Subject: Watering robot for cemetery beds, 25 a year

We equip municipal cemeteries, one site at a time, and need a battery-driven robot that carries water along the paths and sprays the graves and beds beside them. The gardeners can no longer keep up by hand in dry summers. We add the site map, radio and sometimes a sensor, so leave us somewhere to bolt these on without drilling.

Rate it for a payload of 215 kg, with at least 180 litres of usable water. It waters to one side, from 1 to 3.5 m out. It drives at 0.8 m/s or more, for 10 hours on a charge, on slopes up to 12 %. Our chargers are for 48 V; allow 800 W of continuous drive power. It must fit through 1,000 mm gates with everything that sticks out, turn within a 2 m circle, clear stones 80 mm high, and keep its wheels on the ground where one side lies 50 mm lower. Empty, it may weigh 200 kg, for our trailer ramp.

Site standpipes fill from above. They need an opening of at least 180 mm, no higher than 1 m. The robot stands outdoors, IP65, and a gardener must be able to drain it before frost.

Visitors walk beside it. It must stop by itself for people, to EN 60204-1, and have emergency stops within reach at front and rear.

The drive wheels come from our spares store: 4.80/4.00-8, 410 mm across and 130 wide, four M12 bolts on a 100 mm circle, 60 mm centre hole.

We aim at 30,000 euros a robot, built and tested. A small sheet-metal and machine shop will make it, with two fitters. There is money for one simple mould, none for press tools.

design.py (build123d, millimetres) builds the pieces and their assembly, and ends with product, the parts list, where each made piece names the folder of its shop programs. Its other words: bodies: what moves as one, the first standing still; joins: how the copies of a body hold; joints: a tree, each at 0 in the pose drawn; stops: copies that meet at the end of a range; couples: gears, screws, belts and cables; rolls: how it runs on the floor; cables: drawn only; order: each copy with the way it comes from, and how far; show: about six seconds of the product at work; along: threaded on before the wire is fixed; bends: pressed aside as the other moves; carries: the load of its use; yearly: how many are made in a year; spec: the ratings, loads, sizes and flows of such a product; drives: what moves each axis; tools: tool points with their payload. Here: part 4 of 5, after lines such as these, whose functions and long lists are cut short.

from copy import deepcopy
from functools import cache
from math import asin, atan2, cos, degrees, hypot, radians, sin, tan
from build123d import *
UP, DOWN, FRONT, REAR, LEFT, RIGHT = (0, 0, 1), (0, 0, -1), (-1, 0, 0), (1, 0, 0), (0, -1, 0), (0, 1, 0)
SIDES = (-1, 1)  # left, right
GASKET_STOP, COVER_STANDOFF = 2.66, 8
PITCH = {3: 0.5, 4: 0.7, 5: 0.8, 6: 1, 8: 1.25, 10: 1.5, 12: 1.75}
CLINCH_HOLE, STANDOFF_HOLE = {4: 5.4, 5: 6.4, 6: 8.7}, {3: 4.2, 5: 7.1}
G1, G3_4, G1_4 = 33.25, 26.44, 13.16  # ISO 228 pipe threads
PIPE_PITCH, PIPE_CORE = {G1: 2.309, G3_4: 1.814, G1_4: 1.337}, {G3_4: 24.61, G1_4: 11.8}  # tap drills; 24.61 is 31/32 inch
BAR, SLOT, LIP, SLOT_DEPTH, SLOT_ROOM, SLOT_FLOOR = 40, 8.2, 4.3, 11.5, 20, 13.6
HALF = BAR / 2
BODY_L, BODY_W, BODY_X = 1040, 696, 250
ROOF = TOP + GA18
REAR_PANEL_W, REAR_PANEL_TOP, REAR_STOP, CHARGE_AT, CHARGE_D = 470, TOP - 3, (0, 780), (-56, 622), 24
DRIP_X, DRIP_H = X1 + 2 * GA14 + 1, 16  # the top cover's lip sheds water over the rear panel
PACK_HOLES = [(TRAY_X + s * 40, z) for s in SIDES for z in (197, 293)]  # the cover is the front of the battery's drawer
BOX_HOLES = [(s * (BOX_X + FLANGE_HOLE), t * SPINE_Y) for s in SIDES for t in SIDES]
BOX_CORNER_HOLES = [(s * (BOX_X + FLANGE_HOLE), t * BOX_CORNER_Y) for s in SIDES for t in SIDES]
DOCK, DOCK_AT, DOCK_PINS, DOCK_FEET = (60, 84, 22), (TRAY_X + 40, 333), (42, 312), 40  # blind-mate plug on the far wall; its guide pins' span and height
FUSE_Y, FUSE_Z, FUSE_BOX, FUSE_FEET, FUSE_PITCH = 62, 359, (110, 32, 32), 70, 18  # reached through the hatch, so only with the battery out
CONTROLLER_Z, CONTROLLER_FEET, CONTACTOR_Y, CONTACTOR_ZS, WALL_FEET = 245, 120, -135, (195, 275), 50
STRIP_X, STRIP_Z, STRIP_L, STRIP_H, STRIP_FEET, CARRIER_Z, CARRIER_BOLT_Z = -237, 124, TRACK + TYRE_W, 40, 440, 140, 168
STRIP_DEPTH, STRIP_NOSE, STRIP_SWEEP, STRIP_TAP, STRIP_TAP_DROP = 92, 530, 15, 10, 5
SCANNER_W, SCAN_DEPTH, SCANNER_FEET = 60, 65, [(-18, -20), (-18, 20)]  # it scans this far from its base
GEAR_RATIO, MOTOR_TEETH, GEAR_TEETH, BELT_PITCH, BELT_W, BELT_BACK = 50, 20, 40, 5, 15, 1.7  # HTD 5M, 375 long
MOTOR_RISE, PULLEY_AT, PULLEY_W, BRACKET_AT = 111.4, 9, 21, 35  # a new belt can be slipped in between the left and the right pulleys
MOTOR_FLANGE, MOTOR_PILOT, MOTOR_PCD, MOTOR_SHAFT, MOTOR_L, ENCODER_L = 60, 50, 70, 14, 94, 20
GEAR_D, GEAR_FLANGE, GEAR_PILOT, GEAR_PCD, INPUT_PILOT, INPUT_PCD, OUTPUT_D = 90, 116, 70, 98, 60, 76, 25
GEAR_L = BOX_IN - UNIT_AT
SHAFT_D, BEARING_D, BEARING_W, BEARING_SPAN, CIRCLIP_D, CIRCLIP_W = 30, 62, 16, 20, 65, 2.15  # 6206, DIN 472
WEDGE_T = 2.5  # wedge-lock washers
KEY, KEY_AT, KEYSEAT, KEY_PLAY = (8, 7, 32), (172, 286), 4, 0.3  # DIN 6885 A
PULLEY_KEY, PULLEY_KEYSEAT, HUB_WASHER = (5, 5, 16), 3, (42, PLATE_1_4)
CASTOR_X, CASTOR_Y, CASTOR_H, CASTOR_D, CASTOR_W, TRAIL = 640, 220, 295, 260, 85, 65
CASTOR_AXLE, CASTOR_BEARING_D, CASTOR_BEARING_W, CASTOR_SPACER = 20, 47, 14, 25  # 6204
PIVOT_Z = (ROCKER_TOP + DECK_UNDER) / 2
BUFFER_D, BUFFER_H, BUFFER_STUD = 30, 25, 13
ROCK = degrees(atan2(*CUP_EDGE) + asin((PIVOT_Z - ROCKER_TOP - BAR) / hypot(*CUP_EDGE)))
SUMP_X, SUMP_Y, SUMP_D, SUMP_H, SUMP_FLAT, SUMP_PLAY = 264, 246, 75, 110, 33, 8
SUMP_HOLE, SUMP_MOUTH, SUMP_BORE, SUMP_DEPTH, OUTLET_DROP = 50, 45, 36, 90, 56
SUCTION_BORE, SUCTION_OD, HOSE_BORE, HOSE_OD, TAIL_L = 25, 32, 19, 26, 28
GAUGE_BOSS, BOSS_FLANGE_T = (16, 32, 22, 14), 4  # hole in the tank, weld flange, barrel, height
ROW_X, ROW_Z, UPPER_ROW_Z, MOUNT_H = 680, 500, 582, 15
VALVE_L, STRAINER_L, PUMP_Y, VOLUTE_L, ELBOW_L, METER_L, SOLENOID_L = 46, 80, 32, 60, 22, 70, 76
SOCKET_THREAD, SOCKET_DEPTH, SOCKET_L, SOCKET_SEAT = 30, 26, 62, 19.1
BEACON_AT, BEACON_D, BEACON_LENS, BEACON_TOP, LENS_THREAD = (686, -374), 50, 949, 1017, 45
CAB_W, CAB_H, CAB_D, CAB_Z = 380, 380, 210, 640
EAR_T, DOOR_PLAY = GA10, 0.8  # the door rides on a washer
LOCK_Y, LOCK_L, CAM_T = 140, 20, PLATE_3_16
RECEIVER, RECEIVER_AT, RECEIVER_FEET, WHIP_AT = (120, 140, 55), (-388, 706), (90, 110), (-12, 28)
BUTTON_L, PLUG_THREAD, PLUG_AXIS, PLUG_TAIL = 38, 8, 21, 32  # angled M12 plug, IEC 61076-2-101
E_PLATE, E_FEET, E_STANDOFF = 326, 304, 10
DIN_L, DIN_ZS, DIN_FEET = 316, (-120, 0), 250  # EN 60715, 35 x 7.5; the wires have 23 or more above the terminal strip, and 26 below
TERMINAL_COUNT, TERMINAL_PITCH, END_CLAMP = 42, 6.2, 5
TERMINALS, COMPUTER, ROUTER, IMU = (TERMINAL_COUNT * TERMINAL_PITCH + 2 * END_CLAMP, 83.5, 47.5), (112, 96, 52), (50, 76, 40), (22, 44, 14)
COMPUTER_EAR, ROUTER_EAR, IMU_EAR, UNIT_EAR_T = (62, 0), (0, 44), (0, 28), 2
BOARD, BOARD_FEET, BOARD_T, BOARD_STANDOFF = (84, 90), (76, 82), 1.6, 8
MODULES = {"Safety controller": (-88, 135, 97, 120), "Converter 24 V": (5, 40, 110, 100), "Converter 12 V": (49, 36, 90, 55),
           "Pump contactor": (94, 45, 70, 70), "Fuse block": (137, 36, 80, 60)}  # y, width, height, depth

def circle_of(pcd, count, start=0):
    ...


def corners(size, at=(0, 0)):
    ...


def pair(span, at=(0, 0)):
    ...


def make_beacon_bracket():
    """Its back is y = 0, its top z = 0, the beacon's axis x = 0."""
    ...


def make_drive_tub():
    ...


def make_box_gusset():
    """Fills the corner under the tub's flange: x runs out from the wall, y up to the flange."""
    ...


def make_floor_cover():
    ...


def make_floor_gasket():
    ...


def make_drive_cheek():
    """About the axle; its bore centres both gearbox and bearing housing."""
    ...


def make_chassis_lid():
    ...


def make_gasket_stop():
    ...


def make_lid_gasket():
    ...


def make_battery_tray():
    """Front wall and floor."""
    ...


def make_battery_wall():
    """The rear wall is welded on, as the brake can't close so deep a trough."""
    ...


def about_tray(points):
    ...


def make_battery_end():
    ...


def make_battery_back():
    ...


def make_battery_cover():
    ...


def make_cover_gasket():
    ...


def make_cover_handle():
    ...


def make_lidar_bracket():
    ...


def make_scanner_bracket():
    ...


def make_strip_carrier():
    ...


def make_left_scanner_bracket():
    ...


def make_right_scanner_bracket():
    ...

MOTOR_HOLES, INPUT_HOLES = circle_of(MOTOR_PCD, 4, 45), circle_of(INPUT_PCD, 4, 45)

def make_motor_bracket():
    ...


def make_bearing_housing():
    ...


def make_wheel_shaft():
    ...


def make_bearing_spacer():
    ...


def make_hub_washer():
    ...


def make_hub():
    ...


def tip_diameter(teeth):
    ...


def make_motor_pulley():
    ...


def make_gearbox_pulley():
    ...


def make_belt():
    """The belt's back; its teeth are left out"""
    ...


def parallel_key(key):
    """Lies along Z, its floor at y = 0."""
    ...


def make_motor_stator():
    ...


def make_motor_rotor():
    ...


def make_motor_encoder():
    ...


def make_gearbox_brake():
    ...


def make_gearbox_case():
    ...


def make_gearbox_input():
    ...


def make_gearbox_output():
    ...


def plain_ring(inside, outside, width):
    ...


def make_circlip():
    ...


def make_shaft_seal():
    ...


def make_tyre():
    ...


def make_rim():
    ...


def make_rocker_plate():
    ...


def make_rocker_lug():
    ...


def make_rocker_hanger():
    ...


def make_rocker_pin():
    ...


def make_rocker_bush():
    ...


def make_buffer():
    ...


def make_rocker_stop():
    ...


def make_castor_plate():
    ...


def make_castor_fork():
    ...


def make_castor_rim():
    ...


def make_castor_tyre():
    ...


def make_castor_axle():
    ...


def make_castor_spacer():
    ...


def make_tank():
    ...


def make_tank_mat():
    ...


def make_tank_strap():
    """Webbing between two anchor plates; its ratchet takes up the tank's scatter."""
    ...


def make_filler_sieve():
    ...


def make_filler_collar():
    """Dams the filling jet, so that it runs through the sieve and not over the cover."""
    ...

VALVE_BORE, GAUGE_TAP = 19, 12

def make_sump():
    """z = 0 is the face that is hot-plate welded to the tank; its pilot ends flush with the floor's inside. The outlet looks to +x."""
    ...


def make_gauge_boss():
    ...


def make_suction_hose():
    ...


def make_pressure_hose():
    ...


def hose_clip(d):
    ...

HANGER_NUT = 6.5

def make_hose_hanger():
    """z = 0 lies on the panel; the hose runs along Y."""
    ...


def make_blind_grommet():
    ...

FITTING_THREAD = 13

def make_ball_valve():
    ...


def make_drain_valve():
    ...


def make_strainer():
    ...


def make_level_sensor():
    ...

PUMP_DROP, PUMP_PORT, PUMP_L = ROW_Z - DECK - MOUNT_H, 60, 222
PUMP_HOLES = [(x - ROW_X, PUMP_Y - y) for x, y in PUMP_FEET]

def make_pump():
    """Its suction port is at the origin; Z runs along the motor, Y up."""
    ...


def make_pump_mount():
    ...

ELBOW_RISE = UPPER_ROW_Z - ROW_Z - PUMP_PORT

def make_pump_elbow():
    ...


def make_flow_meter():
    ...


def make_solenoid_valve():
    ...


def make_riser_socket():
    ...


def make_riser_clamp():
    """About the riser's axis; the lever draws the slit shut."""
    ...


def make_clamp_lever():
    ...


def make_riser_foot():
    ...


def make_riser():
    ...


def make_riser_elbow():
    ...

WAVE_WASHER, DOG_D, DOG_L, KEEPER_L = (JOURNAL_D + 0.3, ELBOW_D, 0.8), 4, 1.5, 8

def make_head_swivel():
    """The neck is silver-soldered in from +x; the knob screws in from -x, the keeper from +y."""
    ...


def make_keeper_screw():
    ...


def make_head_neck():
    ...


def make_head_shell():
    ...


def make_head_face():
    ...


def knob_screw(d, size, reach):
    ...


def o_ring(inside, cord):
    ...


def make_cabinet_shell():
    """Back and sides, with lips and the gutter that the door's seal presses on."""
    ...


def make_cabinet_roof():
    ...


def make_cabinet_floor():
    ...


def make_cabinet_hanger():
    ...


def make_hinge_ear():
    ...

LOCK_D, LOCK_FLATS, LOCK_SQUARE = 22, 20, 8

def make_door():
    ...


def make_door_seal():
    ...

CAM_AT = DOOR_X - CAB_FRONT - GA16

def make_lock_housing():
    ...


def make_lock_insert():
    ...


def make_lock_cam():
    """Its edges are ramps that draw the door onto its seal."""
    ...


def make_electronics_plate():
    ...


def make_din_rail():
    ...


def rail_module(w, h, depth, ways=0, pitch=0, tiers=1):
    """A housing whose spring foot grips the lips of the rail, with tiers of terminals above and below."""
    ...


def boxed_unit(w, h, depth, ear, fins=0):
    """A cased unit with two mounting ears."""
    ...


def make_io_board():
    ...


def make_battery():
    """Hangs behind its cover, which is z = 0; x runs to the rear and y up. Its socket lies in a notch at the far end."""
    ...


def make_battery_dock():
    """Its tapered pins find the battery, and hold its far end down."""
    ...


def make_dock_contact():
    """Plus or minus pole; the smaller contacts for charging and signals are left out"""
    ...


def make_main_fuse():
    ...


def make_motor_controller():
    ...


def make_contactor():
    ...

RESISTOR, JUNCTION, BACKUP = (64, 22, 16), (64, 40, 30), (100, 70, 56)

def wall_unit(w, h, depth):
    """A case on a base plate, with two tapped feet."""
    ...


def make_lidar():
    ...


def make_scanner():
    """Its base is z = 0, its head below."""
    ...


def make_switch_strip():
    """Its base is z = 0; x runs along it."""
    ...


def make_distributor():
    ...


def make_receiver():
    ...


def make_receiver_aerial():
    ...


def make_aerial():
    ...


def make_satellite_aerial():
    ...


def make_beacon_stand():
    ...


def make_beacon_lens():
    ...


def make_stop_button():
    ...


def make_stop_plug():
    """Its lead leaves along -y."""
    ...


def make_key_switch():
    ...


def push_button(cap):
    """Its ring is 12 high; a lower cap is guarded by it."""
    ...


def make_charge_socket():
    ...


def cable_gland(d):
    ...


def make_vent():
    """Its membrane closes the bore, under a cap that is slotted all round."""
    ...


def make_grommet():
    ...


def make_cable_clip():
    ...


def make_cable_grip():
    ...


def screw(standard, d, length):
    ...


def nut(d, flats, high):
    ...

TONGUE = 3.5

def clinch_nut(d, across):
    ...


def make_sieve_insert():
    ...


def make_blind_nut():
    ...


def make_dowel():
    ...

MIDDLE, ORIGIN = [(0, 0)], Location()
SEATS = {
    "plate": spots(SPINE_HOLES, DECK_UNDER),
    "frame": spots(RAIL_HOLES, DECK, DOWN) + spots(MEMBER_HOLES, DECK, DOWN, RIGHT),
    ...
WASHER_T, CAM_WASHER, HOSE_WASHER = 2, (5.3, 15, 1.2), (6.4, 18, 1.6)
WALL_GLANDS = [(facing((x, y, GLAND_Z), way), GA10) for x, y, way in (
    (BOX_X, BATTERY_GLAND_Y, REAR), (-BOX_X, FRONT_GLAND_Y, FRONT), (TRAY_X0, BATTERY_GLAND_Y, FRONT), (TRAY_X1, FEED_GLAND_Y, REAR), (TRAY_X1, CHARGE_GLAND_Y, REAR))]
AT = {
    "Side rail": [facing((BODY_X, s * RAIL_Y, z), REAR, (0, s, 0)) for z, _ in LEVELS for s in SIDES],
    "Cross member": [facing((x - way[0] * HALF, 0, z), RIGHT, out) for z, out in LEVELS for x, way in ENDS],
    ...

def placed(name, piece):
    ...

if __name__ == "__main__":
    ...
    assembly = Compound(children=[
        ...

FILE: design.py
        *placed("Cable clip", make_cable_clip()),  # Cable clip
        *placed("Deck clip", make_cable_clip()),  # Deck clip
        *placed("Beacon bracket", make_beacon_bracket()),  # Beacon bracket
        *placed("Beacon stand", make_beacon_stand()),  # Beacon stand
        *placed("Beacon lens", make_beacon_lens()),  # Beacon lens
        *placed("Beacon nut", nut(16, 19, 4)),  # Beacon nut
        *placed("Drive tub", make_drive_tub()),  # Drive tub
        *placed("Drive cheek", make_drive_cheek()),  # Drive cheek
        *placed("Box gusset", make_box_gusset()),  # Box gusset
        *placed("Floor standoff", plain_ring(5, STANDOFF_HOLE[5], COVER_STANDOFF)),  # Floor standoff
        *placed("Floor cover", make_floor_cover()),  # Floor cover
        *placed("Floor gasket", make_floor_gasket()),  # Floor gasket
        *placed("Floor screw", screw("ISO7380", 5, 10)),  # Floor screw
        *placed("Chassis lid", make_chassis_lid()),  # Chassis lid
        *placed("Lid gasket", make_lid_gasket()),  # Lid gasket
        *placed("Gasket stop", make_gasket_stop()),  # Gasket stop
        *placed("Cable grip", make_cable_grip()),  # Cable grip
        *placed("Box screw", screw("ISO4762", 8, 20)),  # Box screw
        *placed("Box bolt", screw("ISO4762", 8, 25)),  # Box bolt
        *placed("Box nut", nut(8, 13, 9.2)),  # Box nut
        *placed("Battery tray", make_battery_tray()),  # Battery tray
        *placed("Battery wall", make_battery_wall()),  # Battery wall
        *placed("Battery end", make_battery_end()),  # Battery end
        *placed("Battery back", make_battery_back()),  # Battery back
        *placed("Cover standoff", plain_ring(5, STANDOFF_HOLE[5], COVER_STANDOFF)),  # Cover standoff
        *placed("Cover gasket", make_cover_gasket()),  # Cover gasket
        *placed("Battery cover", make_battery_cover()),  # Battery cover
        *placed("Cover handle", make_cover_handle()),  # Cover handle
        *placed("Handle screw", screw("ISO7380", 4, 12)),  # Handle screw
        *placed("Cover knob", knob_screw(24, 5, 12)),  # Cover knob
        *placed("Battery", make_battery()),  # Battery
        *placed("Battery screw", screw("ISO7380", 6, 16)),  # Battery screw
        *placed("Battery dock", make_battery_dock()),  # Battery dock
        *placed("Dock contact", make_dock_contact()),  # Dock contact
        *placed("Dock screw", screw("ISO7380", 5, 12)),  # Dock screw
        *placed("Main fuse", make_main_fuse()),  # Main fuse
        *placed("Fuse screw", screw("ISO7380", 5, 12)),  # Fuse screw
        *placed("Motor controller", make_motor_controller()),  # Motor controller
        *placed("Contactor", make_contactor()),  # Contactor
        *placed("Precharge resistor", wall_unit(*RESISTOR)),  # Precharge resistor
        *placed("Drive terminal", wall_unit(*JUNCTION)),  # Drive terminal
        *placed("Release battery", wall_unit(*BACKUP)),  # Release battery
        *placed("Wall screw", screw("ISO7380", 5, 10)),  # Wall screw
        *placed("Strip carrier", make_strip_carrier()),  # Strip carrier
        *placed("Switch strip", make_switch_strip()),  # Switch strip
        *placed("Strip screw", screw("ISO7380", 6, 12)),  # Strip screw
        *placed("Strip clip", make_cable_clip()),  # Strip clip
        *placed("Blind nut", make_blind_nut()),  # Blind nut
        *placed("Lidar bracket", make_lidar_bracket()),  # Lidar bracket
        *placed("Lidar", make_lidar()),  # Lidar
        *placed("Lidar screw", screw("ISO7380", 6, 12)),  # Lidar screw
        *placed("Lidar bracket screw", screw("ISO7380", 6, 14)),  # Lidar bracket screw
        *placed("Scanner bracket", make_scanner_bracket()),  # Scanner bracket
        *placed("Shelf screw", screw("ISO7380", 6, 12)),  # Shelf screw
        *placed("Nose screw", screw("ISO7380", 6, 14)),  # Nose screw
        *placed("Scanner", make_scanner()),  # Scanner
        *placed("Scanner screw", screw("ISO7380", 6, 12)),  # Scanner screw
        *placed("Left scanner bracket", make_left_scanner_bracket()),  # Left scanner bracket
        *placed("Right scanner bracket", make_right_scanner_bracket()),  # Right scanner bracket
        *placed("Left bracket screw", screw("ISO7380", 8, 14)),  # Left bracket screw
        *placed("Right bracket screw", screw("ISO7380", 8, 20)),  # Right bracket screw
        *placed("Large gland", cable_gland(20)),  # Large gland
        *placed("Large gland nut", nut(20, 24, 4)),  # Large gland nut
        *placed("Small gland", cable_gland(16)),  # Small gland
        *placed("Small gland nut", nut(16, 19, 4)),  # Small gland nut
        *placed("Vent", make_vent()),  # Vent
        *placed("Vent nut", nut(16, 19, 4)),  # Vent nut
        *placed("Grommet", make_grommet()),  # Grommet
        *placed("Gearbox case", make_gearbox_case()),  # Gearbox case
        *placed("Gearbox brake", make_gearbox_brake()),  # Gearbox brake
        *placed("Gearbox input", make_gearbox_input()),  # Gearbox input
        *placed("Gearbox output", make_gearbox_output()),  # Gearbox output
        *placed("Motor bracket", make_motor_bracket()),  # Motor bracket
        *placed("Bracket screw", screw("ISO4762", 6, 16)),  # Bracket screw
        *placed("Motor stator", make_motor_stator()),  # Motor stator
        *placed("Motor rotor", make_motor_rotor()),  # Motor rotor
        *placed("Motor encoder", make_motor_encoder()),  # Motor encoder
        *placed("Motor screw", screw("ISO7380", 5, 16)),  # Motor screw
        *placed("Motor pulley", make_motor_pulley()),  # Motor pulley
        *placed("Gearbox pulley", make_gearbox_pulley()),  # Gearbox pulley
        *placed("Pulley key", parallel_key(PULLEY_KEY)),  # Pulley key
        *placed("Pulley set screw", screw("ISO4026", 4, 5)),  # Pulley set screw
        *placed("Belt", make_belt()),  # Belt
        *placed("Bearing housing", make_bearing_housing()),  # Bearing housing
        *placed("Housing screw", screw("ISO4762", 8, 35)),  # Housing screw
        *placed("Wheel bearing outer", plain_ring(42.1, BEARING_D, BEARING_W)),  # Wheel bearing outer
        *placed("Wheel bearing inner", plain_ring(SHAFT_D, 42, BEARING_W)),  # Wheel bearing inner
        *placed("Bearing spacer", make_bearing_spacer()),  # Bearing spacer
        *placed("Circlip", make_circlip()),  # Circlip
        *placed("Shaft seal", make_shaft_seal()),  # Shaft seal
        *placed("Wheel shaft", make_wheel_shaft()),  # Wheel shaft
        *placed("Gearbox key", parallel_key(KEY)),  # Gearbox key
        *placed("Hub key", parallel_key(KEY)),  # Hub key
        *placed("Hub", make_hub()),  # Hub
        *placed("Hub washer", make_hub_washer()),  # Hub washer
        *placed("Hub lock washer", plain_ring(13, 19.5, WEDGE_T)),  # Hub lock washer
        *placed("Hub screw", screw("ISO4762", 12, 25)),  # Hub screw
        *placed("Rim", make_rim()),  # Rim
        *placed("Tyre", make_tyre()),  # Tyre
        *placed("Wheel lock washer", plain_ring(13, 19.5, WEDGE_T)),  # Wheel lock washer
        *placed("Wheel bolt", screw("ISO4017", 12, 20)),  # Wheel bolt
        *placed("Rocker plate", make_rocker_plate()),  # Rocker plate
        *placed("Rocker lug", make_rocker_lug()),  # Rocker lug
        *placed("Rocker bush", make_rocker_bush()),  # Rocker bush
        *placed("Rocker hanger", make_rocker_hanger()),  # Rocker hanger
        *placed("Rocker pin", make_rocker_pin()),  # Rocker pin
        *placed("Pin set screw", screw("ISO4026", 6, 12)),  # Pin set screw
        *placed("Hanger screw", screw("ISO7380", 8, 20)),  # Hanger screw
        *placed("Beam screw", screw("ISO7380", 8, 20)),  # Beam screw
        *placed("Lug screw", screw("ISO7380", 8, 25)),  # Lug screw
        *placed("Rocker stop", make_rocker_stop()),  # Rocker stop
        *placed("Buffer", make_buffer()),  # Buffer
        *placed("Castor plate", make_castor_plate()),  # Castor plate
        *placed("Castor fork", make_castor_fork()),  # Castor fork
        *placed("Castor bolt", screw("ISO4762", 10, 30)),  # Castor bolt
        *placed("Castor nut", nut(10, 16, 11.4)),  # Castor nut
        *placed("Castor rim", make_castor_rim()),  # Castor rim
        *placed("Castor tyre", make_castor_tyre()),  # Castor tyre
        *placed("Castor axle", make_castor_axle()),  # Castor axle
        *placed("Castor bearing outer", plain_ring(28.7, CASTOR_BEARING_D, CASTOR_BEARING_W)),  # Castor bearing outer
        *placed("Castor bearing inner", plain_ring(CASTOR_AXLE, 28.6, CASTOR_BEARING_W)),  # Castor bearing inner
        *placed("Castor spacer", make_castor_spacer()),  # Castor spacer
        *placed("Axle lock washer", plain_ring(10.7, 16.6, WEDGE_T)),  # Axle lock washer
        *placed("Axle screw", screw("ISO4017", 10, 20)),  # Axle screw
        *placed("Tank mat", make_tank_mat()),  # Tank mat
        *placed("Tank", make_tank()),  # Tank
        *placed("Tank strap", make_tank_strap()),  # Tank strap
        *placed("Filler sieve", make_filler_sieve()),  # Filler sieve
        *placed("Filler collar", make_filler_collar()),  # Filler collar
        *placed("Sieve insert", make_sieve_insert()),  # Sieve insert
        *placed("Sieve screw", screw("ISO7380", 4, 6)),  # Sieve screw
        *placed("Sump", make_sump()),  # Sump
        *placed("Suction hose", make_suction_hose()),  # Suction hose
        *placed("Suction clip", hose_clip(SUCTION_OD)),  # Suction clip
        *placed("Ball valve", make_ball_valve()),  # Ball valve
        *placed("Drain valve", make_drain_valve()),  # Drain valve
        *placed("Strainer", make_strainer()),  # Strainer
        *placed("Gauge boss", make_gauge_boss()),  # Gauge boss
        *placed("Level sensor", make_level_sensor()),  # Level sensor
        *placed("Pump", make_pump()),  # Pump
        *placed("Pump mount", make_pump_mount()),  # Pump mount
        *placed("Mount screw", screw("ISO7380", 6, 12)),  # Mount screw
        *placed("Pump elbow", make_pump_elbow()),  # Pump elbow
        *placed("Flow meter", make_flow_meter()),  # Flow meter
        *placed("Solenoid valve", make_solenoid_valve()),  # Solenoid valve
        *placed("Pressure hose", make_pressure_hose()),  # Pressure hose
        *placed("Pressure clip", hose_clip(HOSE_OD)),  # Pressure clip
        *placed("Hose hanger", make_hose_hanger()),  # Hose hanger
        *placed("Hose washer", plain_ring(*HOSE_WASHER)),  # Hose washer
        *placed("Hose screw", screw("ISO7380", 6, 10)),  # Hose screw
        *placed("Blind grommet", make_blind_grommet()),  # Blind grommet
        *placed("Distributor", make_distributor()),  # Distributor
        *placed("Distributor screw", screw("ISO4762", 5, 16)),  # Distributor screw
        *placed("Riser socket", make_riser_socket()),  # Riser socket
        *placed("Socket nut", nut(SOCKET_THREAD, 36, 6)),  # Socket nut
        *placed("Socket O-ring", o_ring(19, 2)),  # Socket O-ring
        *placed("Head rail screw", screw("ISO4762", 8, 40)),  # Head rail screw
        *placed("Riser clamp", make_riser_clamp()),  # Riser clamp
        *placed("Clamp screw", screw("ISO4762", 8, 40)),  # Clamp screw
        *placed("Clamp lever", make_clamp_lever()),  # Clamp lever
        *placed("Riser foot", make_riser_foot()),  # Riser foot
        *placed("Riser", make_riser()),  # Riser
        *placed("Riser elbow", make_riser_elbow()),  # Riser elbow
        *placed("Swivel O-ring", o_ring(16, 2)),  # Swivel O-ring
        *placed("Head swivel", make_head_swivel()),  # Head swivel
        *placed("Wave washer", plain_ring(*WAVE_WASHER)),  # Wave washer
        *placed("Keeper screw", make_keeper_screw()),  # Keeper screw
        *placed("Tilt knob", knob_screw(28, 6, 12)),  # Tilt knob
        *placed("Head neck", make_head_neck()),  # Head neck
        *placed("Head shell", make_head_shell()),  # Head shell
        *placed("Head face", make_head_face()),  # Head face
        *placed("Cabinet shell", make_cabinet_shell()),  # Cabinet shell
        *placed("Cabinet roof", make_cabinet_roof()),  # Cabinet roof
        *placed("Cabinet floor", make_cabinet_floor()),  # Cabinet floor
        *placed("Cabinet hanger", make_cabinet_hanger()),  # Cabinet hanger
        *placed("Hinge ear", make_hinge_ear()),  # Hinge ear
        *placed("Hinge pin", make_dowel()),  # Hinge pin
        *placed("Hinge washer", plain_ring(4.3, 9, DOOR_PLAY)),  # Hinge washer
        *placed("Door", make_door()),  # Door
        *placed("Door seal", make_door_seal()),  # Door seal
        *placed("Lock housing", make_lock_housing()),  # Lock housing
        *placed("Lock insert", make_lock_insert()),  # Lock insert
        *placed("Lock nut", nut(LOCK_D, 27, 5)),  # Lock nut
        *placed("Lock cam", make_lock_cam()),  # Lock cam
        *placed("Cam washer", plain_ring(*CAM_WASHER)),  # Cam washer
        *placed("Cam screw", screw("ISO4762", 5, 12)),  # Cam screw
        *placed("Receiver", make_receiver()),  # Receiver
        *placed("Receiver aerial", make_receiver_aerial()),  # Receiver aerial
        *placed("Receiver screw", screw("ISO7380", 4, 8)),  # Receiver screw
        *placed("Aerial", make_aerial()),  # Aerial
        *placed("Satellite aerial", make_satellite_aerial()),  # Satellite aerial
        *placed("Aerial nut", nut(10, 16, 5)),  # Aerial nut
        *placed("Stop button", make_stop_button()),  # Stop button
        *placed("Key switch", make_key_switch()),  # Key switch
        *placed("Release button", push_button(9)),  # Release button
        *placed("Reset button", push_button(13)),  # Reset button
        *placed("Stop plug", make_stop_plug()),  # Stop plug
        *placed("Button nut", nut(22, 27, 6)),  # Button nut
        *placed("Charge socket", make_charge_socket()),  # Charge socket
        *placed("Charge socket nut", nut(CHARGE_D, 30, 5)),  # Charge socket nut
        *placed("Plate standoff", plain_ring(5, STANDOFF_HOLE[5], E_STANDOFF)),  # Plate standoff
        *placed("Electronics plate", make_electronics_plate()),  # Electronics plate
        *placed("Electronics screw", screw("ISO7380", 5, 10)),  # Electronics screw
        *placed("Clinch nut", clinch_nut(4, 7.9)),  # Clinch nut
        *placed("DIN rail", make_din_rail()),  # DIN rail
        *placed("Rail screw", screw("ISO7380", 4, 6)),  # Rail screw
        *placed("Terminal strip", rail_module(*TERMINALS, TERMINAL_COUNT, TERMINAL_PITCH, tiers=2)),  # Terminal strip
        *placed("Safety controller", rail_module(*MODULES["Safety controller"][1:], tiers=2)),  # Safety controller
        *placed("Converter 24 V", rail_module(*MODULES["Converter 24 V"][1:])),  # Converter 24 V
        *placed("Converter 12 V", rail_module(*MODULES["Converter 12 V"][1:])),  # Converter 12 V
        *placed("Pump contactor", rail_module(*MODULES["Pump contactor"][1:])),  # Pump contactor
        *placed("Fuse block", rail_module(*MODULES["Fuse block"][1:])),  # Fuse block
        *placed("Computer", boxed_unit(*COMPUTER, COMPUTER_EAR, 11)),  # Computer
        *placed("Router", boxed_unit(*ROUTER, ROUTER_EAR)),  # Router
        *placed("Inertial sensor", boxed_unit(*IMU, IMU_EAR)),  # Inertial sensor
        *placed("Unit screw", screw("ISO7380", 4, 8)),  # Unit screw
        *placed("Board standoff", plain_ring(3, STANDOFF_HOLE[3], BOARD_STANDOFF)),  # Board standoff
        *placed("IO board", make_io_board()),  # IO board
        *placed("Board screw", screw("ISO4762", 3, 6)),  # Board screw
    ])


# ---------------------------------------------------------------- the product

def made(material, finish, **more):
    return {"material": material, "finish": finish, **more}


def bought(what, finish, grams, material=None, threads=(), **more):
    return {"bought": what, "finish": finish, "grams": grams, **({"material": material} if material else {}), **({"threads": list(threads)} if threads else {}), **more}


def standard(what):
    return {"bought": what, "finish": "stainless steel"}


def thread(male, d, start, end, pitch=None):
    return [{"male": male, "d": d, "pitch": pitch or PITCH[d], "from": list(start), "to": list(end)}]


def taps(d, points, z0, z1):
    return [t for u, v in points for t in thread(False, d, (u, v, z0), (u, v, z1))]


def stub(d, length, pitch=None):
    return thread(True, d, (0, 0, 0), (0, 0, -length), pitch)


def sealing_screw(d, length, grams):
    return bought(f"sealing screw M{d}x{length} A2, button head with O-ring", "stainless steel", grams, threads=stub(d, length))


def lock_nut(what, d, high, grams, pitch=1.5, finish="nickel brass"):
    return bought(what, finish, grams, threads=thread(False, d, (0, 0, 0), (0, 0, high), pitch))


def pipe_threads(d, length=None):
    return stub(d, FITTING_THREAD, PIPE_PITCH[d]) + (thread(False, d, (0, 0, length), (0, 0, length - FITTING_THREAD - 1), PIPE_PITCH[d]) if length else [])


PROFILE, SHEET_AL, BAR_AL, STAINLESS = "aluminium 6063-T6", "aluminium 5052-H32", "aluminium 6061-T6", "stainless steel 304"
BLACK, GREY, ANODISED = "#17161a paint", "#d3cfc9 paint", "anodised aluminium"
MOTOR = "brushless servo motor 48 V 400 W 4200 rpm 0.91 Nm, with encoder"
GEARBOX = "planetary gearbox 50:1, two stages, size 90, hollow output 25 mm, 110 Nm rated, 180 Nm peak, with 24 V 11 W spring brake 2 Nm and two-track speed sensor at its input"
WHEEL, CASTOR, CASTOR_WHEEL = "wheel 4.80/4.00-8, tractor tyre 410 x 130 on steel rim 3.75 x 8, 4 x 100", "swivel castor fork for 260 mm wheel, 250 kg", "pneumatic wheel 3.00-4 on steel rim"
WHEEL_BEARING, LOCK_UNIT = "ball bearing 6206-2RS C3 30x62x16", "quarter-turn cabinet lock, double bit, IP65"
BEACON_UNIT = "LED beacon 24 V 2 W amber on a tube stand, IP65"
DOCK_UNIT = "floating blind-mate battery plug 60 V 75 A, with charging and six signal contacts"

PIECES = {
    **{name: made(PROFILE, ANODISED) for name in ("Side rail", "Cross member", "Upright", "Spine", "Head rail", "Rocker beam")},
    **{name: made(SHEET_AL, "aluminium") for name in ("Mounting plate", "Drive tub", "Drive cheek", "Chassis lid", "Battery tray", "Battery wall", "Battery end",
                                                      "Battery back", "Battery cover", "Box gusset", "Floor cover", "Motor bracket", "Rocker plate")},
    **{name: made(SHEET_AL, BLACK) for name in ("Side panel", "Rear panel", "Service cover", "Beacon bracket", "Lidar bracket", "Scanner bracket", "Strip carrier",
                                                "Left scanner bracket", "Right scanner bracket")},
    **{name: made(BAR_AL, ANODISED) for name in ("Bearing housing", "Rocker lug", "Rocker hanger", "Rocker stop", "Riser clamp")},
    **{name: made(STAINLESS, "stainless steel") for name in ("Top cover", "Cover handle", "Hub washer", "Rocker pin", "Castor axle", "Castor spacer",
                                                             "Filler sieve", "Filler collar", "Lock cam", "Gasket stop", "Riser foot")},
    **{name: made(STAINLESS, "polished stainless steel") for name in ("Riser", "Riser elbow", "Head neck", "Head shell", "Head face")},
    **{name: made("steel DC01", GREY) for name in ("Cabinet shell", "Cabinet roof", "Cabinet floor", "Door")},
    **{name: made("mild steel S235", GREY) for name in ("Cabinet hanger", "Hinge ear")},
    **{name: made("foam", "black foam") for name in ("Lid gasket", "Floor gasket", "Cover gasket", "Door seal")},  # closed-cell EPDM
    "Tank mat": made("rubber EPDM", "black rubber"),
    "Wheel shaft": made("alloy steel 42CrMo4", "blackened steel"),
    "Bearing spacer": made("steel C45", "steel"),
    "Hub": made("steel C45", "zinc steel"),
    "Tank": made("HDPE", "black plastic"),
    "Sump": made("HDPE", "black plastic", threads=thread(False, G3_4, (0, 0, SUMP_H), (0, 0, SUMP_DEPTH), PIPE_PITCH[G3_4])
                 + thread(False, G3_4, (SUMP_FLAT, 0, OUTLET_DROP), (SUMP_BORE / 2, 0, OUTLET_DROP), PIPE_PITCH[G3_4])),
    "Gauge boss": made("HDPE", "black plastic", threads=thread(False, G1_4, (0, 0, GAUGE_BOSS[3]), (0, 0, GAUGE_BOSS[3] - GAUGE_TAP), PIPE_PITCH[G1_4])),
    "Riser socket": made("brass C360", "brass"),
    "Head swivel": made("brass C360", "brass"),
    "Electronics plate": made("galvanised steel DX51D", "zinc steel"),
    "IO board": made("FR4", "green plastic"),

    # Screws that have no lock washer or self-locking nut are set with medium thread locker; pipe threads and the bearing housings' flanges with sealant.
    "Corner screw": standard("ISO4762 M8x50"),
    "Upright screw": standard("ISO4762 M8x50"),
    "Clamp screw": standard("ISO4762 M8x40"),
    "Head rail screw": standard("ISO4762 M8x40"),
    "Plate screw": standard("ISO7380 M8x16"),
    "Panel screw": standard("ISO7380 M8x14"),
    "End screw": standard("ISO7380 M8x16"),
    "Sheet screw": standard("ISO7380 M8x12"),
    "Box screw": standard("ISO4762 M8x20"),
    "Box bolt": standard("ISO4762 M8x25"),
    "Nose screw": standard("ISO7380 M6x14"),
    "Shelf screw": standard("ISO7380 M6x12"),
    "Hose screw": standard("ISO7380 M6x10"),
    "Strip screw": standard("ISO7380 M6x12"),
    "Lidar bracket screw": standard("ISO7380 M6x14"),
    "Lidar screw": standard("ISO7380 M6x12"),
    "Scanner screw": standard("ISO7380 M6x12"),
    "Left bracket screw": standard("ISO7380 M8x14"),
    "Right bracket screw": standard("ISO7380 M8x20"),
    "Bracket screw": standard("ISO4762 M6x16"),
    "Motor screw": standard("ISO7380 M5x16"),
    "Pulley set screw": standard("ISO4026 M4x5"),
    "Housing screw": standard("ISO4762 M8x35"),
    "Hub screw": standard("ISO4762 M12x25"),
    "Wheel bolt": standard("ISO4017 M12x20"),
    "Pin set screw": standard("ISO4026 M6x12"),
    "Hanger screw": standard("ISO7380 M8x20"),
    "Beam screw": standard("ISO7380 M8x20"),
    "Lug screw": standard("ISO7380 M8x25"),
    "Castor bolt": standard("ISO4762 M10x30"),
    "Axle screw": standard("ISO4017 M10x20"),
    "Sieve screw": standard("ISO7380 M4x6"),
    "Mount screw": standard("ISO7380 M6x12"),
    "Distributor screw": standard("ISO4762 M5x16"),
    "Cam screw": standard("ISO4762 M5x12"),
    "Electronics screw": standard("ISO7380 M5x10"),
    "Rail screw": standard("ISO7380 M4x6"),
    "Unit screw": standard("ISO7380 M4x8"),
    "Board screw": standard("ISO4762 M3x6"),
    "Handle screw": sealing_screw(4, 12, 1.6),
    "Battery screw": sealing_screw(6, 16, 4.8),
    "Dock screw": sealing_screw(5, 12, 2.8),
    "Fuse screw": sealing_screw(5, 12, 2.8),
    "Wall screw": sealing_screw(5, 10, 2.5),
    "Floor screw": sealing_screw(5, 10, 2.5),
    "Receiver screw": sealing_screw(4, 8, 1.3),
    "Box nut": standard("ISO7040 M8"),
    "Castor nut": standard("ISO7040 M10"),
    "Aerial nut": standard("ISO4035 M10x0.75"),
    "Hinge pin": standard("ISO2338 4x10"),
    "Hinge washer": standard("ISO7089 M4"),
    "Clinch nut": standard("CLINCH M4"),
    "Service nut": standard("CLINCH M5"),
    "Sieve insert": {"bought": "INSERT M4x5", "finish": "brass"},
    "Floor standoff": standard("STANDOFF M5x8"),
    "Cover standoff": standard("STANDOFF M5x8"),
    "Plate standoff": standard("STANDOFF M5x10"),
    "Board standoff": standard("STANDOFF M3x8"),
    "Socket O-ring": {"bought": "ORING 19x2", "material": "rubber EPDM", "finish": "black rubber"},
    "Swivel O-ring": {"bought": "ORING 16x2", "material": "rubber EPDM", "finish": "black rubber"},
    "Castor bearing outer": {"bought": "BEARING 6204"},
    "Castor bearing inner": {"bought": "BEARING 6204"},
    "Slot nut": bought("slot nut with spring ball, slot 8, M8", "zinc steel", 12, threads=taps(8, MIDDLE, TONGUE - LIP, -LIP - 6)),
    "Blind nut": bought("self-clinching nut M6, closed end", "stainless steel", 7, threads=taps(6, MIDDLE, -1.4, 9)),
    "Panel washer": bought("wide washer DIN 9021 8.4 x 24 x 2 A2", "stainless steel", 6),
    "Cam washer": bought("wide washer DIN 9021 5.3 x 15 x 1.2 A2", "stainless steel", 1.5),
    "Hose washer": bought("wide washer DIN 9021 6.4 x 18 x 1.6 A2", "stainless steel", 2.8),
    "Wave washer": bought("wave washer 23.3 x 28 A2, 2 high when free, 160 N at 0.8", "stainless steel", 1),  # drawn flat
    "Keeper screw": bought("dog-point set screw ISO 4028 M6x8 A2", "stainless steel", 1, threads=stub(6, KEEPER_L - DOG_L)),
    **{name: bought("wedge-lock washer pair DIN 25201, 13 x 19.5 x 2.5", "zinc steel", 3) for name in ("Hub lock washer", "Wheel lock washer")},
    "Axle lock washer": bought("wedge-lock washer pair DIN 25201, 10.7 x 16.6 x 2.5", "zinc steel", 2.2),
    "Pulley key": bought("parallel key DIN 6885 A 5x5x16", "steel", 3),
    "Gearbox key": bought("parallel key DIN 6885 A 8x7x32", "steel", 13),
    "Hub key": bought("parallel key DIN 6885 A 8x7x32", "steel", 13),
    "Circlip": bought("circlip DIN 472 62x2", "blackened steel", 11, "spring steel", flexible=True),
    "Wheel bearing outer": bought(WHEEL_BEARING, "steel", 130),
    "Wheel bearing inner": bought(WHEEL_BEARING, "steel", 70),
    "Shaft seal": bought("radial lip seal DIN 3760 42x55x7", "black rubber", 10, "rubber NBR"),
    "Rocker bush": bought("flanged bronze bush 20x24x25", "bronze", 32, "sintered bronze"),
    "Buffer": bought("rubber buffer 30 x 25 with M8 stud", "black rubber", 30, "rubber NR", stub(8, BUFFER_STUD)),
    "Gearbox case": bought(GEARBOX, "dark grey paint", 2900, threads=taps(8, circle_of(GEAR_PCD, 6), GEAR_L, GEAR_L - 16)),
    "Gearbox brake": bought(GEARBOX, "black paint", 850, threads=taps(6, INPUT_HOLES, 0, 14)),
    "Gearbox input": bought(GEARBOX, "steel", 280),
    "Gearbox output": bought(GEARBOX, "steel", 750),
    "Motor stator": bought(MOTOR, "black paint", 950, threads=taps(5, MOTOR_HOLES, 0, 12)),
    "Motor rotor": bought(MOTOR, "steel", 450),
    "Motor encoder": bought(MOTOR, "black plastic", 70),
    **{name: bought(f"timing pulley HTD 5M-15, {teeth} teeth, bore 14 with keyway", "aluminium", grams, "aluminium 6061-T6",
                    thread(False, 4, (0, -tip_diameter(teeth) / 2, PULLEY_W / 2), (0, -MOTOR_SHAFT / 2, PULLEY_W / 2)))
       for name, teeth, grams in (("Motor pulley", MOTOR_TEETH, 30), ("Gearbox pulley", GEAR_TEETH, 150))},
    "Belt": bought("toothed belt HTD 375-5M-15", "black rubber", 22, "rubber CR"),
    "Rim": bought(WHEEL, "silver paint", 2400, "steel DC01"),
    "Tyre": bought(WHEEL, "#2a2524 rubber", 3400, "rubber NR"),
    "Castor plate": bought(CASTOR, "zinc steel", 1000),
    "Castor fork": bought(CASTOR, "zinc steel", 1600),
    "Castor rim": bought(CASTOR_WHEEL, "zinc steel", 800, "steel DC01"),
    "Castor tyre": bought(CASTOR_WHEEL, "#2a2524 rubber", 1000, "rubber NR"),
    **{name: bought("star knob screw M5x12", "black plastic", 12, threads=stub(5, 12)) for name in ("Cover knob", "Service knob")},
    "Tilt knob": bought("star knob screw M6x12", "black plastic", 14, threads=stub(6, 12)),
    "Clamp lever": bought("adjustable clamping lever M6x35", "black plastic", 36, threads=stub(6, 35)),

    "Suction hose": bought("spiral suction hose 25 x 32, least bend radius 75", "#2c8f5e rubber", 240, "rubber EPDM"),
    "Pressure hose": bought("braided water hose 19 x 26, 10 bar", "#2c8f5e rubber", 340, "rubber EPDM"),
    "Suction clip": bought("worm-drive hose clip 25-40", "stainless steel", 18),
    "Pressure clip": bought("worm-drive hose clip 20-32", "stainless steel", 16),
    "Hose hanger": bought("rubber-lined pipe clip 26 with M6 nut", "stainless steel", 20, threads=taps(6, MIDDLE, 0, HANGER_NUT)),
    "Blind grommet": bought("blind grommet for a 6.6 hole", "black rubber", 0.3, "rubber EPDM"),
    "Tank strap": bought("ratchet lashing strap 40 wide, 500 daN, with bolt-on anchor plates", "#1c1c1e plastic", 480),
    "Ball valve": bought("compact ball valve G3/4, male, with hose tail 25", "brass", 280, "brass CW617N", pipe_threads(G3_4)),
    "Drain valve": bought("compact ball valve G3/4, male and female", "brass", 240, "brass CW617N", pipe_threads(G3_4, VALVE_L)),
    "Strainer": bought("line strainer G1, 0.5 mm mesh, with drain plug and hose tail 25", "dark grey plastic", 260, "PP", pipe_threads(G1)),
    "Level sensor": bought("hydrostatic level transmitter G1/4, 0 to 60 mbar, 24 V, 4-20 mA", "stainless steel", 70, "stainless steel 316", stub(G1_4, 11, PIPE_PITCH[G1_4])),
    "Pump": bought("centrifugal water pump 48 V 300 W brushless, 45 l/min at 1.5 bar, with drain plug, speed set over RS-485", "black paint", 3600, threads=
                   thread(False, G1, (0, 0, 0), (0, 0, FITTING_THREAD + 1), PIPE_PITCH[G1])
                   + thread(False, G3_4, (0, PUMP_PORT, VOLUTE_L / 2), (0, PUMP_PORT - FITTING_THREAD - 1, VOLUTE_L / 2), PIPE_PITCH[G3_4])
                   + [t for x, z in PUMP_HOLES for t in thread(False, 6, (x, -PUMP_DROP, z), (x, 11 - PUMP_DROP, z))]),
    "Pump mount": bought("rubber mount 20 x 15, M6 male and female", "black rubber", 14, "rubber NR",
                         thread(True, 6, (0, 0, MOUNT_H), (0, 0, MOUNT_H + 10)) + taps(6, MIDDLE, 0, 7)),

    "Pump elbow": bought("street elbow G3/4", "brass", 140, "brass CW617N",
                         pipe_threads(G3_4) + thread(False, G3_4, (0, -ELBOW_L, ELBOW_RISE), (0, FITTING_THREAD + 1 - ELBOW_L, ELBOW_RISE), PIPE_PITCH[G3_4])),
    "Flow meter": bought("turbine flow meter G3/4, 5 V Hall pulses, 2 to 60 l/min", "brass", 220, "brass CW617N", pipe_threads(G3_4, METER_L)),
    "Solenoid valve": bought("solenoid valve G3/4 24 V 8 W, normally shut, with hose tail 19", "brass", 620, "brass CW617N", pipe_threads(G3_4)),
    "Socket nut": lock_nut("lock nut M30x1.5", SOCKET_THREAD, 6, 20),

    "Battery": bought("slide-in lithium-ion battery 48 V 60 Ah 2900 Wh, with protection board, thermistors, CAN, and enable input with 2 s off-delay", "#27384d plastic", 17000,
                      threads=taps(6, about_tray(PACK_HOLES), 0, -12)),
    "Battery dock": bought(DOCK_UNIT, "black plastic", 120, threads=taps(5, pair(DOCK_FEET), 0, 10)),
    "Dock contact": bought(DOCK_UNIT, "copper", 6, "copper"),
    "Main fuse": bought("covered fuse holder 58 V with three bolt-down fuses, 50 A, 30 A and 25 A, breaking 2 kA", "black plastic", 160, threads=taps(5, pair(FUSE_FEET), 0, 10)),
    "Motor controller": bought("two-channel brushless motor controller 60 V, 2 x 30 A peak, 24 V logic supply, CAN, quick-stop input, two-channel safe torque off", "black paint", 480,
                               threads=taps(5, corners([CONTROLLER_FEET] * 2), 0, 9)),
    **{name: bought(what, finish, grams, threads=taps(5, pair(WALL_FEET), 0, 9)) for name, what, finish, grams in (
        ("Contactor", "DC contactor 60 V 100 A, 24 V coil, mirror contact", "black plastic", 190),
        ("Precharge resistor", "aluminium-housed resistor 47 ohm 50 W", "aluminium", 40),
        ("Drive terminal", "plug-in terminal block, 26 ways 24 V 8 A, with four diodes", "grey plastic", 70),
        ("Release battery", "backup battery 24 V 0.8 Ah, sealed lead, with charger and 2 A fuse", "dark grey plastic", 800))},
    "Lidar": bought("lidar, 16 planes over 30 degrees, 8 W, powered over Ethernet, IP67", "#101012 plastic", 830, threads=taps(6, pair(44), 0, 10)),
    "Scanner": bought("safety laser scanner 270 degrees, 24 V 4 W, with switched field sets, IP67", "#101012 plastic", 250, threads=taps(6, SCANNER_FEET, 0, -11)),
    "Switch strip": bought("safety switch strip, foam bumper 700 x 40 x 92 on an aluminium base, lead out at the top, two channels 24 V, trips after 8 and gives 60", "#1c1c1e plastic", 790,
                           threads=taps(6, pair(STRIP_FEET, (0, -STRIP_TAP_DROP)), 0, STRIP_TAP)),
    "Distributor": bought("M12 junction box, IP67, four ports, each on cores of its own in a 12-core lead", "dark grey plastic", 120),
    "Beacon stand": bought(BEACON_UNIT, "black plastic", 90,
                           threads=stub(16, 10, 1.5) + thread(True, LENS_THREAD, (0, 0, BEACON_LENS - ROOF + 8), (0, 0, BEACON_LENS - ROOF + 14), 1.5)),
    "Beacon lens": bought(BEACON_UNIT, "#f4641e plastic", 40, "PC", thread(False, LENS_THREAD, (0, 0, 0), (0, 0, 8), 1.5)),
    "Beacon nut": lock_nut("lock nut M16x1.5", 16, 4, 4),
    "Receiver": bought("radio remote receiver 24 V with safety stop output, IP65", "#f5a40a plastic", 650,
                       threads=taps(4, corners(RECEIVER_FEET), 0, 8) + thread(False, 6, *[(WHIP_AT[0], RECEIVER[1] / 2 + v, WHIP_AT[1]) for v in (8, 1)])),
    "Receiver aerial": bought("screw-on whip aerial 868 MHz", "black plastic", 12, threads=stub(6, 6)),
    "Aerial": bought("rod aerial for mobile network or wireless LAN, M10 bulkhead", "#8d8780 plastic", 22, threads=stub(10, 12, 0.75)),
    "Satellite aerial": bought("flat satellite aerial, M10 bulkhead, IP67", "black plastic", 60, threads=stub(10, 12, 0.75)),
    "Stop button": bought("emergency stop button 22 mm, two break contacts 24 V, sealed behind the panel too, M12 socket, IP67", "red plastic", 55,
                          threads=stub(22, 14, 1) + thread(True, 12, (0, 0, -BUTTON_L), (0, 0, -BUTTON_L - PLUG_THREAD), 1)),
    "Stop plug": bought("angled M12 plug, A-coded, four poles 24 V, moulded on its lead, IP67", "black plastic", 18, threads=thread(False, 12, (0, 0, 0), (0, 0, PLUG_THREAD + 1), 1)),
    "Reset button": bought("lit push button 22 mm, one make contact 24 V, IP65", "blue plastic", 45, threads=stub(22, 14, 1)),
    "Key switch": bought("key switch 22 mm, automatic-off-remote, three contacts 24 V, IP65", "black plastic", 60, threads=stub(22, 14, 1)),
    "Release button": bought("guarded push button 22 mm, one make and one break contact 24 V 2 A, IP65", "black plastic", 45, threads=stub(22, 14, 1)),
    "Button nut": lock_nut("ring nut M22x1", 22, 6, 3, 1, "black plastic"),
    "Charge socket": bought("charging socket 60 V 30 A with pilot contact, cap and potted lead, IP67", "black plastic", 45, threads=stub(CHARGE_D, 12, 1.5)),
    "Charge socket nut": lock_nut("lock nut M24x1.5", CHARGE_D, 5, 10),
    "Large gland": bought("cable gland M20x1.5, IP68", "dark grey plastic", 10, threads=stub(20, 9, 1.5)),
    "Large gland nut": lock_nut("lock nut M20x1.5", 20, 4, 6),
    "Small gland": bought("cable gland M16x1.5, IP68", "dark grey plastic", 7, threads=stub(16, 9, 1.5)),
    "Small gland nut": lock_nut("lock nut M16x1.5", 16, 4, 4),
    "Vent": bought("membrane vent plug M16x1.5 with O-ring, IP68", "dark grey plastic", 4, threads=stub(16, 9, 1.5)),
    "Vent nut": lock_nut("lock nut M16x1.5", 16, 4, 4),
    "Grommet": bought("rubber grommet 11 x 16", "black rubber", 2, "rubber EPDM"),
    **{name: bought("self-adhesive cable clip 6 mm", "black plastic", 1, "PA6") for name in ("Cable clip", "Deck clip", "Strip clip")},
    "Cable grip": bought("self-adhesive cable clamp 10 mm, reopenable", "black plastic", 4, "PA6"),
    "Lock housing": bought(LOCK_UNIT, "dark grey plastic", 30, threads=stub(LOCK_D, LOCK_L, 1.5)),
    "Lock insert": bought(LOCK_UNIT, "blackened steel", 18, threads=taps(5, MIDDLE, CAM_AT - CAM_T + 0.2, CAM_AT + 9)),
    "Lock nut": lock_nut("lock nut M22x1.5", LOCK_D, 5, 8),
    "DIN rail": bought(f"mounting rail EN 60715 35 x 7.5, {DIN_L} long", "zinc steel", 107),
    "Terminal strip": bought(f"terminal strip, {TERMINAL_COUNT} double-level spring terminals 32 A with end clamps, rail clip", "grey plastic", 720),
    "Safety controller": bought("modular safety controller 24 V 10 W, 24 inputs, 12 safe outputs 2 A with timers, speed monitor for two axes, CAN, rail clip", "#f2c80f plastic", 900),
    "Converter 24 V": bought("DC/DC converter 48 V to 24 V 120 W, rail clip", "aluminium", 520),
    "Converter 12 V": bought("DC/DC converter 48 V to 12 V 60 W, rail clip", "dark grey plastic", 220),
    "Pump contactor": bought("DC contactor 60 V 16 A, 24 V coil, rail clip", "light grey plastic", 240),
    "Fuse block": bought("fuse holder 58 V, 10 A, 4 A and 2 A, rail clip", "light grey plastic", 110),
    "Computer": bought("fanless computer 12 V 20 W with CAN, RS-485, a 24 V switching output and two Ethernet ports, one with power", "dark grey paint", 900),
    "Router": bought("mobile network and wireless LAN router with satellite receiver, 12 V 5 W", "#24456e paint", 280),
    "Inertial sensor": bought("inertial sensor 5 V 0.4 W", "#e0701c paint", 25),
}
for name, piece in PIECES.items():
    if "bought" not in piece:
        piece["folder"] = name.lower().replace(" ", "_").replace("-", "_")


def copies(name, *which):
    """The names of a piece's copies: all, or those numbered."""
    return [f"{name}-{k}" for k in which or range(1, len(AT[name]) + 1)]


def share(side, *names):
    """The left (0) or right (1) half of these pieces' copies."""
    return [c for name in names for c in copies(name)[side * len(AT[name]) // 2:(side + 1) * len(AT[name]) // 2]]


def every(*names):
    return [c for name in names for c in copies(name)]


def place_of(copy):
    name, _, k = copy.rpartition("-")
    return AT[name][int(k) - 1]


def axis_of(copy, axis="z"):
    return [round(v, 4) + 0.0 for v in getattr(Plane(place_of(copy)), axis + "_dir")]


def put(names, way=1, travel=40, axis="z"):
    """Steps that bring copies from a direction, or each along its own axis (1 or -1)."""
    steps = {}
    for copy in names:
        steps.setdefault(tuple(way if isinstance(way, tuple) else (way * v + 0.0 for v in axis_of(copy, axis))), []).append(copy)
    return [{"put": together, "from": list(direction), "travel": travel} for direction, together in steps.items()]


def first(*names):
    return [{"put": list(names)}]


def group(name, *steps):
    return [{"group": name, "steps": [step for some in steps for step in some]}]


def fit(name, way, travel):
    return [{"put": ["@" + name], "from": list(way), "travel": travel}]


def fit_by(name, *path):
    return [{"put": ["@" + name], "path": [list(move) for move in path]}]


def through_door(names, rise):
    """Nuts that come in by the cabinet's mouth, and go down or up onto their threads."""
    return [{"put": names, "path": [[0, 0, rise], [-CAB_D, 0, 0]]}]


def nuts_in(bar):
    """The slot nuts that lie in this profile."""
    inverse, along = place_of(bar).inverse(), Vector(axis_of(bar))
    offsets = {c: (inverse * place_of(c)).position for c in copies("Slot nut")}
    return [c for c, p in offsets.items() if max(abs(p.X), abs(p.Y)) < HALF + 0.1 and abs(along.dot(Vector(axis_of(c, "x")))) > 0.9]


def bar_in(bar, way, travel):
    """A profile is loaded with its slot nuts from one end, and put in place."""
    return group(bar + " with nuts", first(bar), put(nuts_in(bar), tuple(axis_of(bar)), BODY_L + 30)) + fit(bar + " with nuts", way, travel)


def frame_ring(name, level):
    rails, members = share(level, "Side rail"), share(level, "Cross member")
    return group(name, first(rails[0]), put(nuts_in(rails[0]), REAR, BODY_L + 30), bar_in(members[0], RIGHT, 30), bar_in(members[1], RIGHT, 30),
                 bar_in(rails[1], RIGHT, 30), put(share(level, "Corner screw"), travel=60))


def drive_steps(side):
    s, k = SIDES[side], side + 1
    inward, outward = (0, -s, 0), (0, s, 0)
    name, pulleys = ("left", "right")[side], [f"Motor pulley-{k}", f"Gearbox pulley-{k}"]
    near, far = [[f"Wheel bearing {ring}-{2 * side + n}" for ring in ("outer", "inner")] for n in (1, 2)]
    return (group(name + " drive", first(*share(side, "Gearbox case", "Gearbox brake", "Gearbox input", "Gearbox output")), put(share(side, "Motor bracket"), inward),
                  put(share(side, "Bracket screw")), put(share(side, "Motor stator", "Motor rotor", "Motor encoder"), outward),
                  put(share(side, "Motor screw")), put(copies("Pulley key", k, k + 2), 1, 8, "y"), put(pulleys, inward),
                  put(copies("Pulley set screw", k, k + 2), travel=30), [{"put": share(side, "Belt"), "in_place": "threaded"}])
            + fit_by(name + " drive", (0, -4 * s, 0), (0, 0, 260))
            + group(name + " shaft", first(*share(side, "Wheel shaft")), put(near, outward, 110), put(share(side, "Bearing spacer"), outward, 100), put(far, outward, 80))
            + group(name + " bearings", first(*share(side, "Bearing housing")), fit(name + " shaft", inward, 120), put(share(side, "Circlip"), inward, 60),
                    put(share(side, "Shaft seal"), outward, 60), put(share(side, "Gearbox key"), UP, 10))
            + fit(name + " bearings", outward, 60) + put(share(side, "Housing screw")))


def castor_steps(side):
    name = ("left", "right")[side] + " castor"
    bearings = [[f"Castor bearing {ring}-{2 * side + n}" for ring in ("outer", "inner")] for n in (1, 2)]
    return (put(share(side, "Castor plate", "Castor fork"), DOWN) + put(share(side, "Castor nut")[:2], FRONT) + put(share(side, "Castor nut")[2:], REAR) + put(share(side, "Castor bolt"))
            + group(name + " wheel", first(*share(side, "Castor rim", "Castor tyre")), put(bearings[0]), put(share(side, "Castor axle"), LEFT, 110),
                    put(bearings[1], travel=50), put(share(side, "Castor spacer")))
            + fit(name + " wheel", FRONT, 200) + put(share(side, "Axle lock washer")) + put(share(side, "Axle screw")))


def lug_steps(k):
    name = f"lug {k}"
    return group(name, first(f"Rocker lug-{k}"), put([f"Rocker bush-{k}"])) + fit(name, axis_of(f"Rocker lug-{k}"), 70)


PANEL_WASHERS = copies("Panel washer")
ORDER = (
    first("Mounting plate-1") + bar_in("Spine-1", DOWN, 30) + bar_in("Spine-2", DOWN, 30) + put(copies("Plate screw")[:len(SEATS["plate"])])
    + put(every("Grommet"), travel=15) + put(every("Left scanner bracket"), LEFT) + put(every("Left bracket screw"))
    + put(copies("Scanner", 1), REAR, 70) + put(share(0, "Scanner screw"))
    + put(every("Rocker stop")) + put(every("Buffer", "Deck clip")) + put(every("Distributor")) + put(every("Distributor screw"))
    + group("pivot", first("Rocker pin-1"), lug_steps(1), lug_steps(2), put(copies("Rocker hanger", 1), FRONT), put(copies("Rocker hanger", 2), REAR))
    + group("rocker", first("Rocker plate-1"), bar_in("Rocker beam-1", UP, 30), put(every("Beam screw")), fit("pivot", UP, 60), put(every("Lug screw")),
            put(every("Pin set screw"), travel=20), castor_steps(0), castor_steps(1))
    + fit("rocker", DOWN, 100) + put(every("Hanger screw"))
    + group("lower frame", frame_ring("lower ring", 0), first("@lower ring"), *[bar_in(bar, UP, 30) for bar in copies("Upright")], put(share(0, "Upright screw"), travel=60))
    + fit("lower frame", UP, 60) + put(copies("Plate screw")[len(SEATS["plate"]):])
    + group("right scanner", first("Right scanner bracket-1"), put(copies("Scanner", 3), -1), put(share(1, "Scanner screw")))
    + fit("right scanner", REAR, 70) + put(every("Right bracket screw"), travel=25)
    + group("pump set", first("Pump-1"), put(every("Pump mount"), DOWN), put(every("Pump elbow")), put(every("Flow meter")), put(every("Solenoid valve")),
            put(every("Strainer")))
    + fit("pump set", UP, 420) + put(every("Mount screw"))
    + group("drive box", first("Drive tub-1"), put(every("Blind nut")), put(every("Floor standoff"), -1), put(every("Box gusset"), 1, 40, "x"), put(every("Drive cheek")),
            put(every("Motor controller", "Contactor", "Precharge resistor", "Drive terminal", "Release battery")),
            put(every("Wall screw")), put(copies("Large gland", 1, 2) + ["Vent-1"]), put(copies("Large gland nut", 1, 2) + ["Vent nut-1"], travel=12), drive_steps(0), drive_steps(1),
            group("lidar", first("Lidar bracket-1"), put(every("Lidar")), put(every("Lidar screw"), travel=15)), fit("lidar", FRONT, 30), put(every("Lidar bracket screw")),
            group("lid", first("Chassis lid-1"), put(every("Lid gasket"), DOWN), put(every("Gasket stop", "Cable grip"), DOWN)), fit("lid", UP, 40),
            put(copies("Box bolt")[:len(BOX_CORNER_HOLES)]), put(copies("Box nut")[:len(BOX_CORNER_HOLES)]))
    + fit("drive box", DOWN, 40) + put(copies("Box screw")[:len(BOX_HOLES)])
    + group("front scanner", first("Scanner bracket-1"), put(copies("Scanner", 2), DOWN), put(every("Shelf screw"))) + fit("front scanner", FRONT, 120) + put(copies("Nose screw", 1, 2))
    + group("strip", first("Strip carrier-1"), put(every("Switch strip")), put(every("Strip screw")))
    + fit("strip", DOWN, 90) + put(copies("Nose screw", 3, 4)) + put(every("Strip clip"))
    + group("floor cover", first("Floor cover-1"), put(every("Floor gasket"))) + fit("floor cover", DOWN, 20) + put(every("Floor screw"), travel=15)
    + group("battery box", first("Battery tray-1"), put(every("Battery wall"), REAR), put(every("Battery end")), put(every("Battery back"), RIGHT), put(every("Cover standoff"), -1, 15),
            put(every("Battery dock", "Dock contact")), put(every("Dock screw")), put(every("Main fuse")), put(every("Fuse screw")),
            put(copies("Large gland", 3, 4, 5) + ["Vent-2"]), put(copies("Large gland nut", 3, 4, 5) + ["Vent nut-2"], travel=12))
    + fit("battery box", DOWN, 300) + put(copies("Box screw")[len(BOX_HOLES):])
    + put(copies("Box nut")[len(BOX_CORNER_HOLES):], RIGHT, 60) + put(copies("Box bolt")[len(BOX_CORNER_HOLES):])
    + group("battery", first("Battery cover-1"), put(every("Cover handle")), put(every("Handle screw")), put(every("Cover gasket"), -1), put(every("Battery"), -1),
            put(every("Battery screw")))
    + fit("battery", LEFT, 360) + put(every("Cover knob"), travel=15)
    + put(every("Hub key"), UP, 8) + put(every("Hub"), travel=60) + put(every("Hub washer")) + put(every("Hub lock washer")) + put(every("Hub screw"))
    + put(share(0, "Rim", "Tyre"), LEFT, 140) + put(share(1, "Rim", "Tyre"), RIGHT, 140) + put(every("Wheel lock washer")) + put(every("Wheel bolt"))
    + put(every("Tank mat"), travel=420)
    + group("tank", first("Tank-1"), put(every("Sump", "Gauge boss")), put(every("Ball valve", "Drain valve", "Level sensor")), put(every("Sieve insert")),
            group("filler", first("Filler sieve-1"), put(every("Filler collar"))), fit("filler", UP, 20), put(every("Sieve screw")))
    + fit("tank", UP, 600) + put(every("Tank strap"), travel=400) + put(copies("Sheet screw")[:len(SEATS["straps"])])
    + [{"put": every("Suction hose"), "in_place": "threaded"}, {"put": every("Suction clip"), "along": "Suction hose-1"}]
    + frame_ring("upper ring", 1) + fit("upper ring", UP, 60) + put(share(1, "Upright screw"), travel=60)
    + group("top cover", first("Top cover-1"), put(every("Riser socket"), travel=70), put(every("Socket nut"), travel=70), put(every("Socket O-ring"), travel=15))
    + fit("top cover", UP, 90) + put(copies("Sheet screw")[len(SEATS["straps"]):])
    + [{"put": every("Pressure hose"), "in_place": "threaded"}, {"put": every("Pressure clip", "Hose hanger"), "along": "Pressure hose-1"}]
    + bar_in("Head rail-1", UP, 30) + put(every("Head rail screw"), travel=50)
    + group("riser", first("Riser-1"), put(every("Riser foot"), DOWN), put(every("Riser elbow"), -1, 20, "x"), put(every("Wave washer")), put(every("Swivel O-ring"), travel=15),
            put(every("Riser clamp"), DOWN, 110), put(every("Clamp lever"), travel=45))
    + fit("riser", UP, 120) + put(every("Clamp screw"), travel=60)  # the foot in its socket places the clamp
    + group("head", first("Head swivel-1"), put(every("Head neck")), put(every("Head shell")), put(every("Head face"), -1))
    + fit("head", REAR, 40) + put(every("Keeper screw", "Tilt knob"), travel=20)
    + put(share(0, "Side panel"), LEFT, 250) + put(share(1, "Side panel"), RIGHT, 250) + put(PANEL_WASHERS[:-8]) + put(every("Panel screw")) + put(every("Cable clip"))
    + put(every("Hose washer", "Blind grommet")) + put(every("Hose screw"))
    + put(every("Beacon bracket"), LEFT) + put(copies("End screw", 1), travel=20)
    + put(every("Beacon stand", "Beacon lens")) + put(every("Beacon nut"), travel=10)
    + group("electronics", first("Electronics plate-1"), put(every("Board standoff"), -1), put(every("Clinch nut")), put(every("DIN rail")), put(every("Rail screw")),
            put(every("Terminal strip", *MODULES)), put(every("Computer", "Router", "Inertial sensor")), put(every("Unit screw")), put(every("IO board")), put(every("Board screw")))
    + group("door", first("Door-1"), put(every("Door seal")), put(every("Lock housing", "Lock insert")), put(every("Lock nut")), put(every("Lock cam"), -1),
            put(every("Cam washer")), put(every("Cam screw")))
    + group("cabinet", first("Cabinet shell-1"), put(every("Plate standoff"), -1), put(every("Cabinet roof", "Cabinet floor")), put(every("Cabinet hanger")),
            put(every("Hinge ear")), put(every("Receiver")), put(every("Receiver screw")),
            put(copies("Large gland")[len(WALL_GLANDS):] + every("Small gland") + ["Vent-3"]),
            through_door(copies("Large gland nut")[len(WALL_GLANDS):] + every("Small gland nut") + ["Vent nut-3"], 40),
            put(every("Aerial", "Satellite aerial")), through_door(every("Aerial nut"), -40), fit("electronics", FRONT, 220), put(every("Electronics screw")),
            put(["Stop button-1", "Key switch-1", "Release button-1", "Reset button-1"], travel=55), put(copies("Button nut", 1, 3, 4, 5), travel=50), put(["Stop plug-1"], travel=15),
            fit_by("door", (0, -14, 0), (-60, 0, 0)),
            put(every("Hinge washer"), FRONT), put(every("Hinge pin"), travel=15))
    + fit("cabinet", FRONT, 60) + put(PANEL_WASHERS[-8:-4], travel=10) + put(copies("End screw", 2, 3, 4, 5), travel=20) + put(every("Receiver aerial"))
    + group("rear panel", first("Rear panel-1"), put(every("Service nut")), put(["Stop button-2", "Charge socket-1"], travel=55), put(["Button nut-2", "Charge socket nut-1"], travel=50),
            put(["Stop plug-2"], travel=15))
    + fit_by("rear panel", (0, 0, -DRIP_H), (90, 0, 0)) + put(PANEL_WASHERS[-4:]) + put(copies("End screw", 6, 7, 8, 9))
    + put(every("Service cover")) + put(every("Service knob"))
)

WHEEL_TORQUE, RATED_AMPS, PEAK_AMPS, PUMP_BAR = 82, 9, 19, 1.5
BODIES, JOINTS, COUPLES, DRIVES = {"frame": []}, [], [], []
BODIES["rocker"] = every("Rocker plate", "Rocker beam", "Rocker lug", "Rocker bush", "Beam screw", "Lug screw", "Castor plate", "Castor bolt", "Castor nut") + nuts_in("Rocker beam-1")
JOINTS.append({"name": "rocker", "type": "hinge", "on": "frame", "moves": "rocker", "at": [CASTOR_X, 0, PIVOT_Z], "axis": list(REAR), "range": [-ROCK, ROCK],
               "holds_by": "load"})  # the ground under the two castors sets it
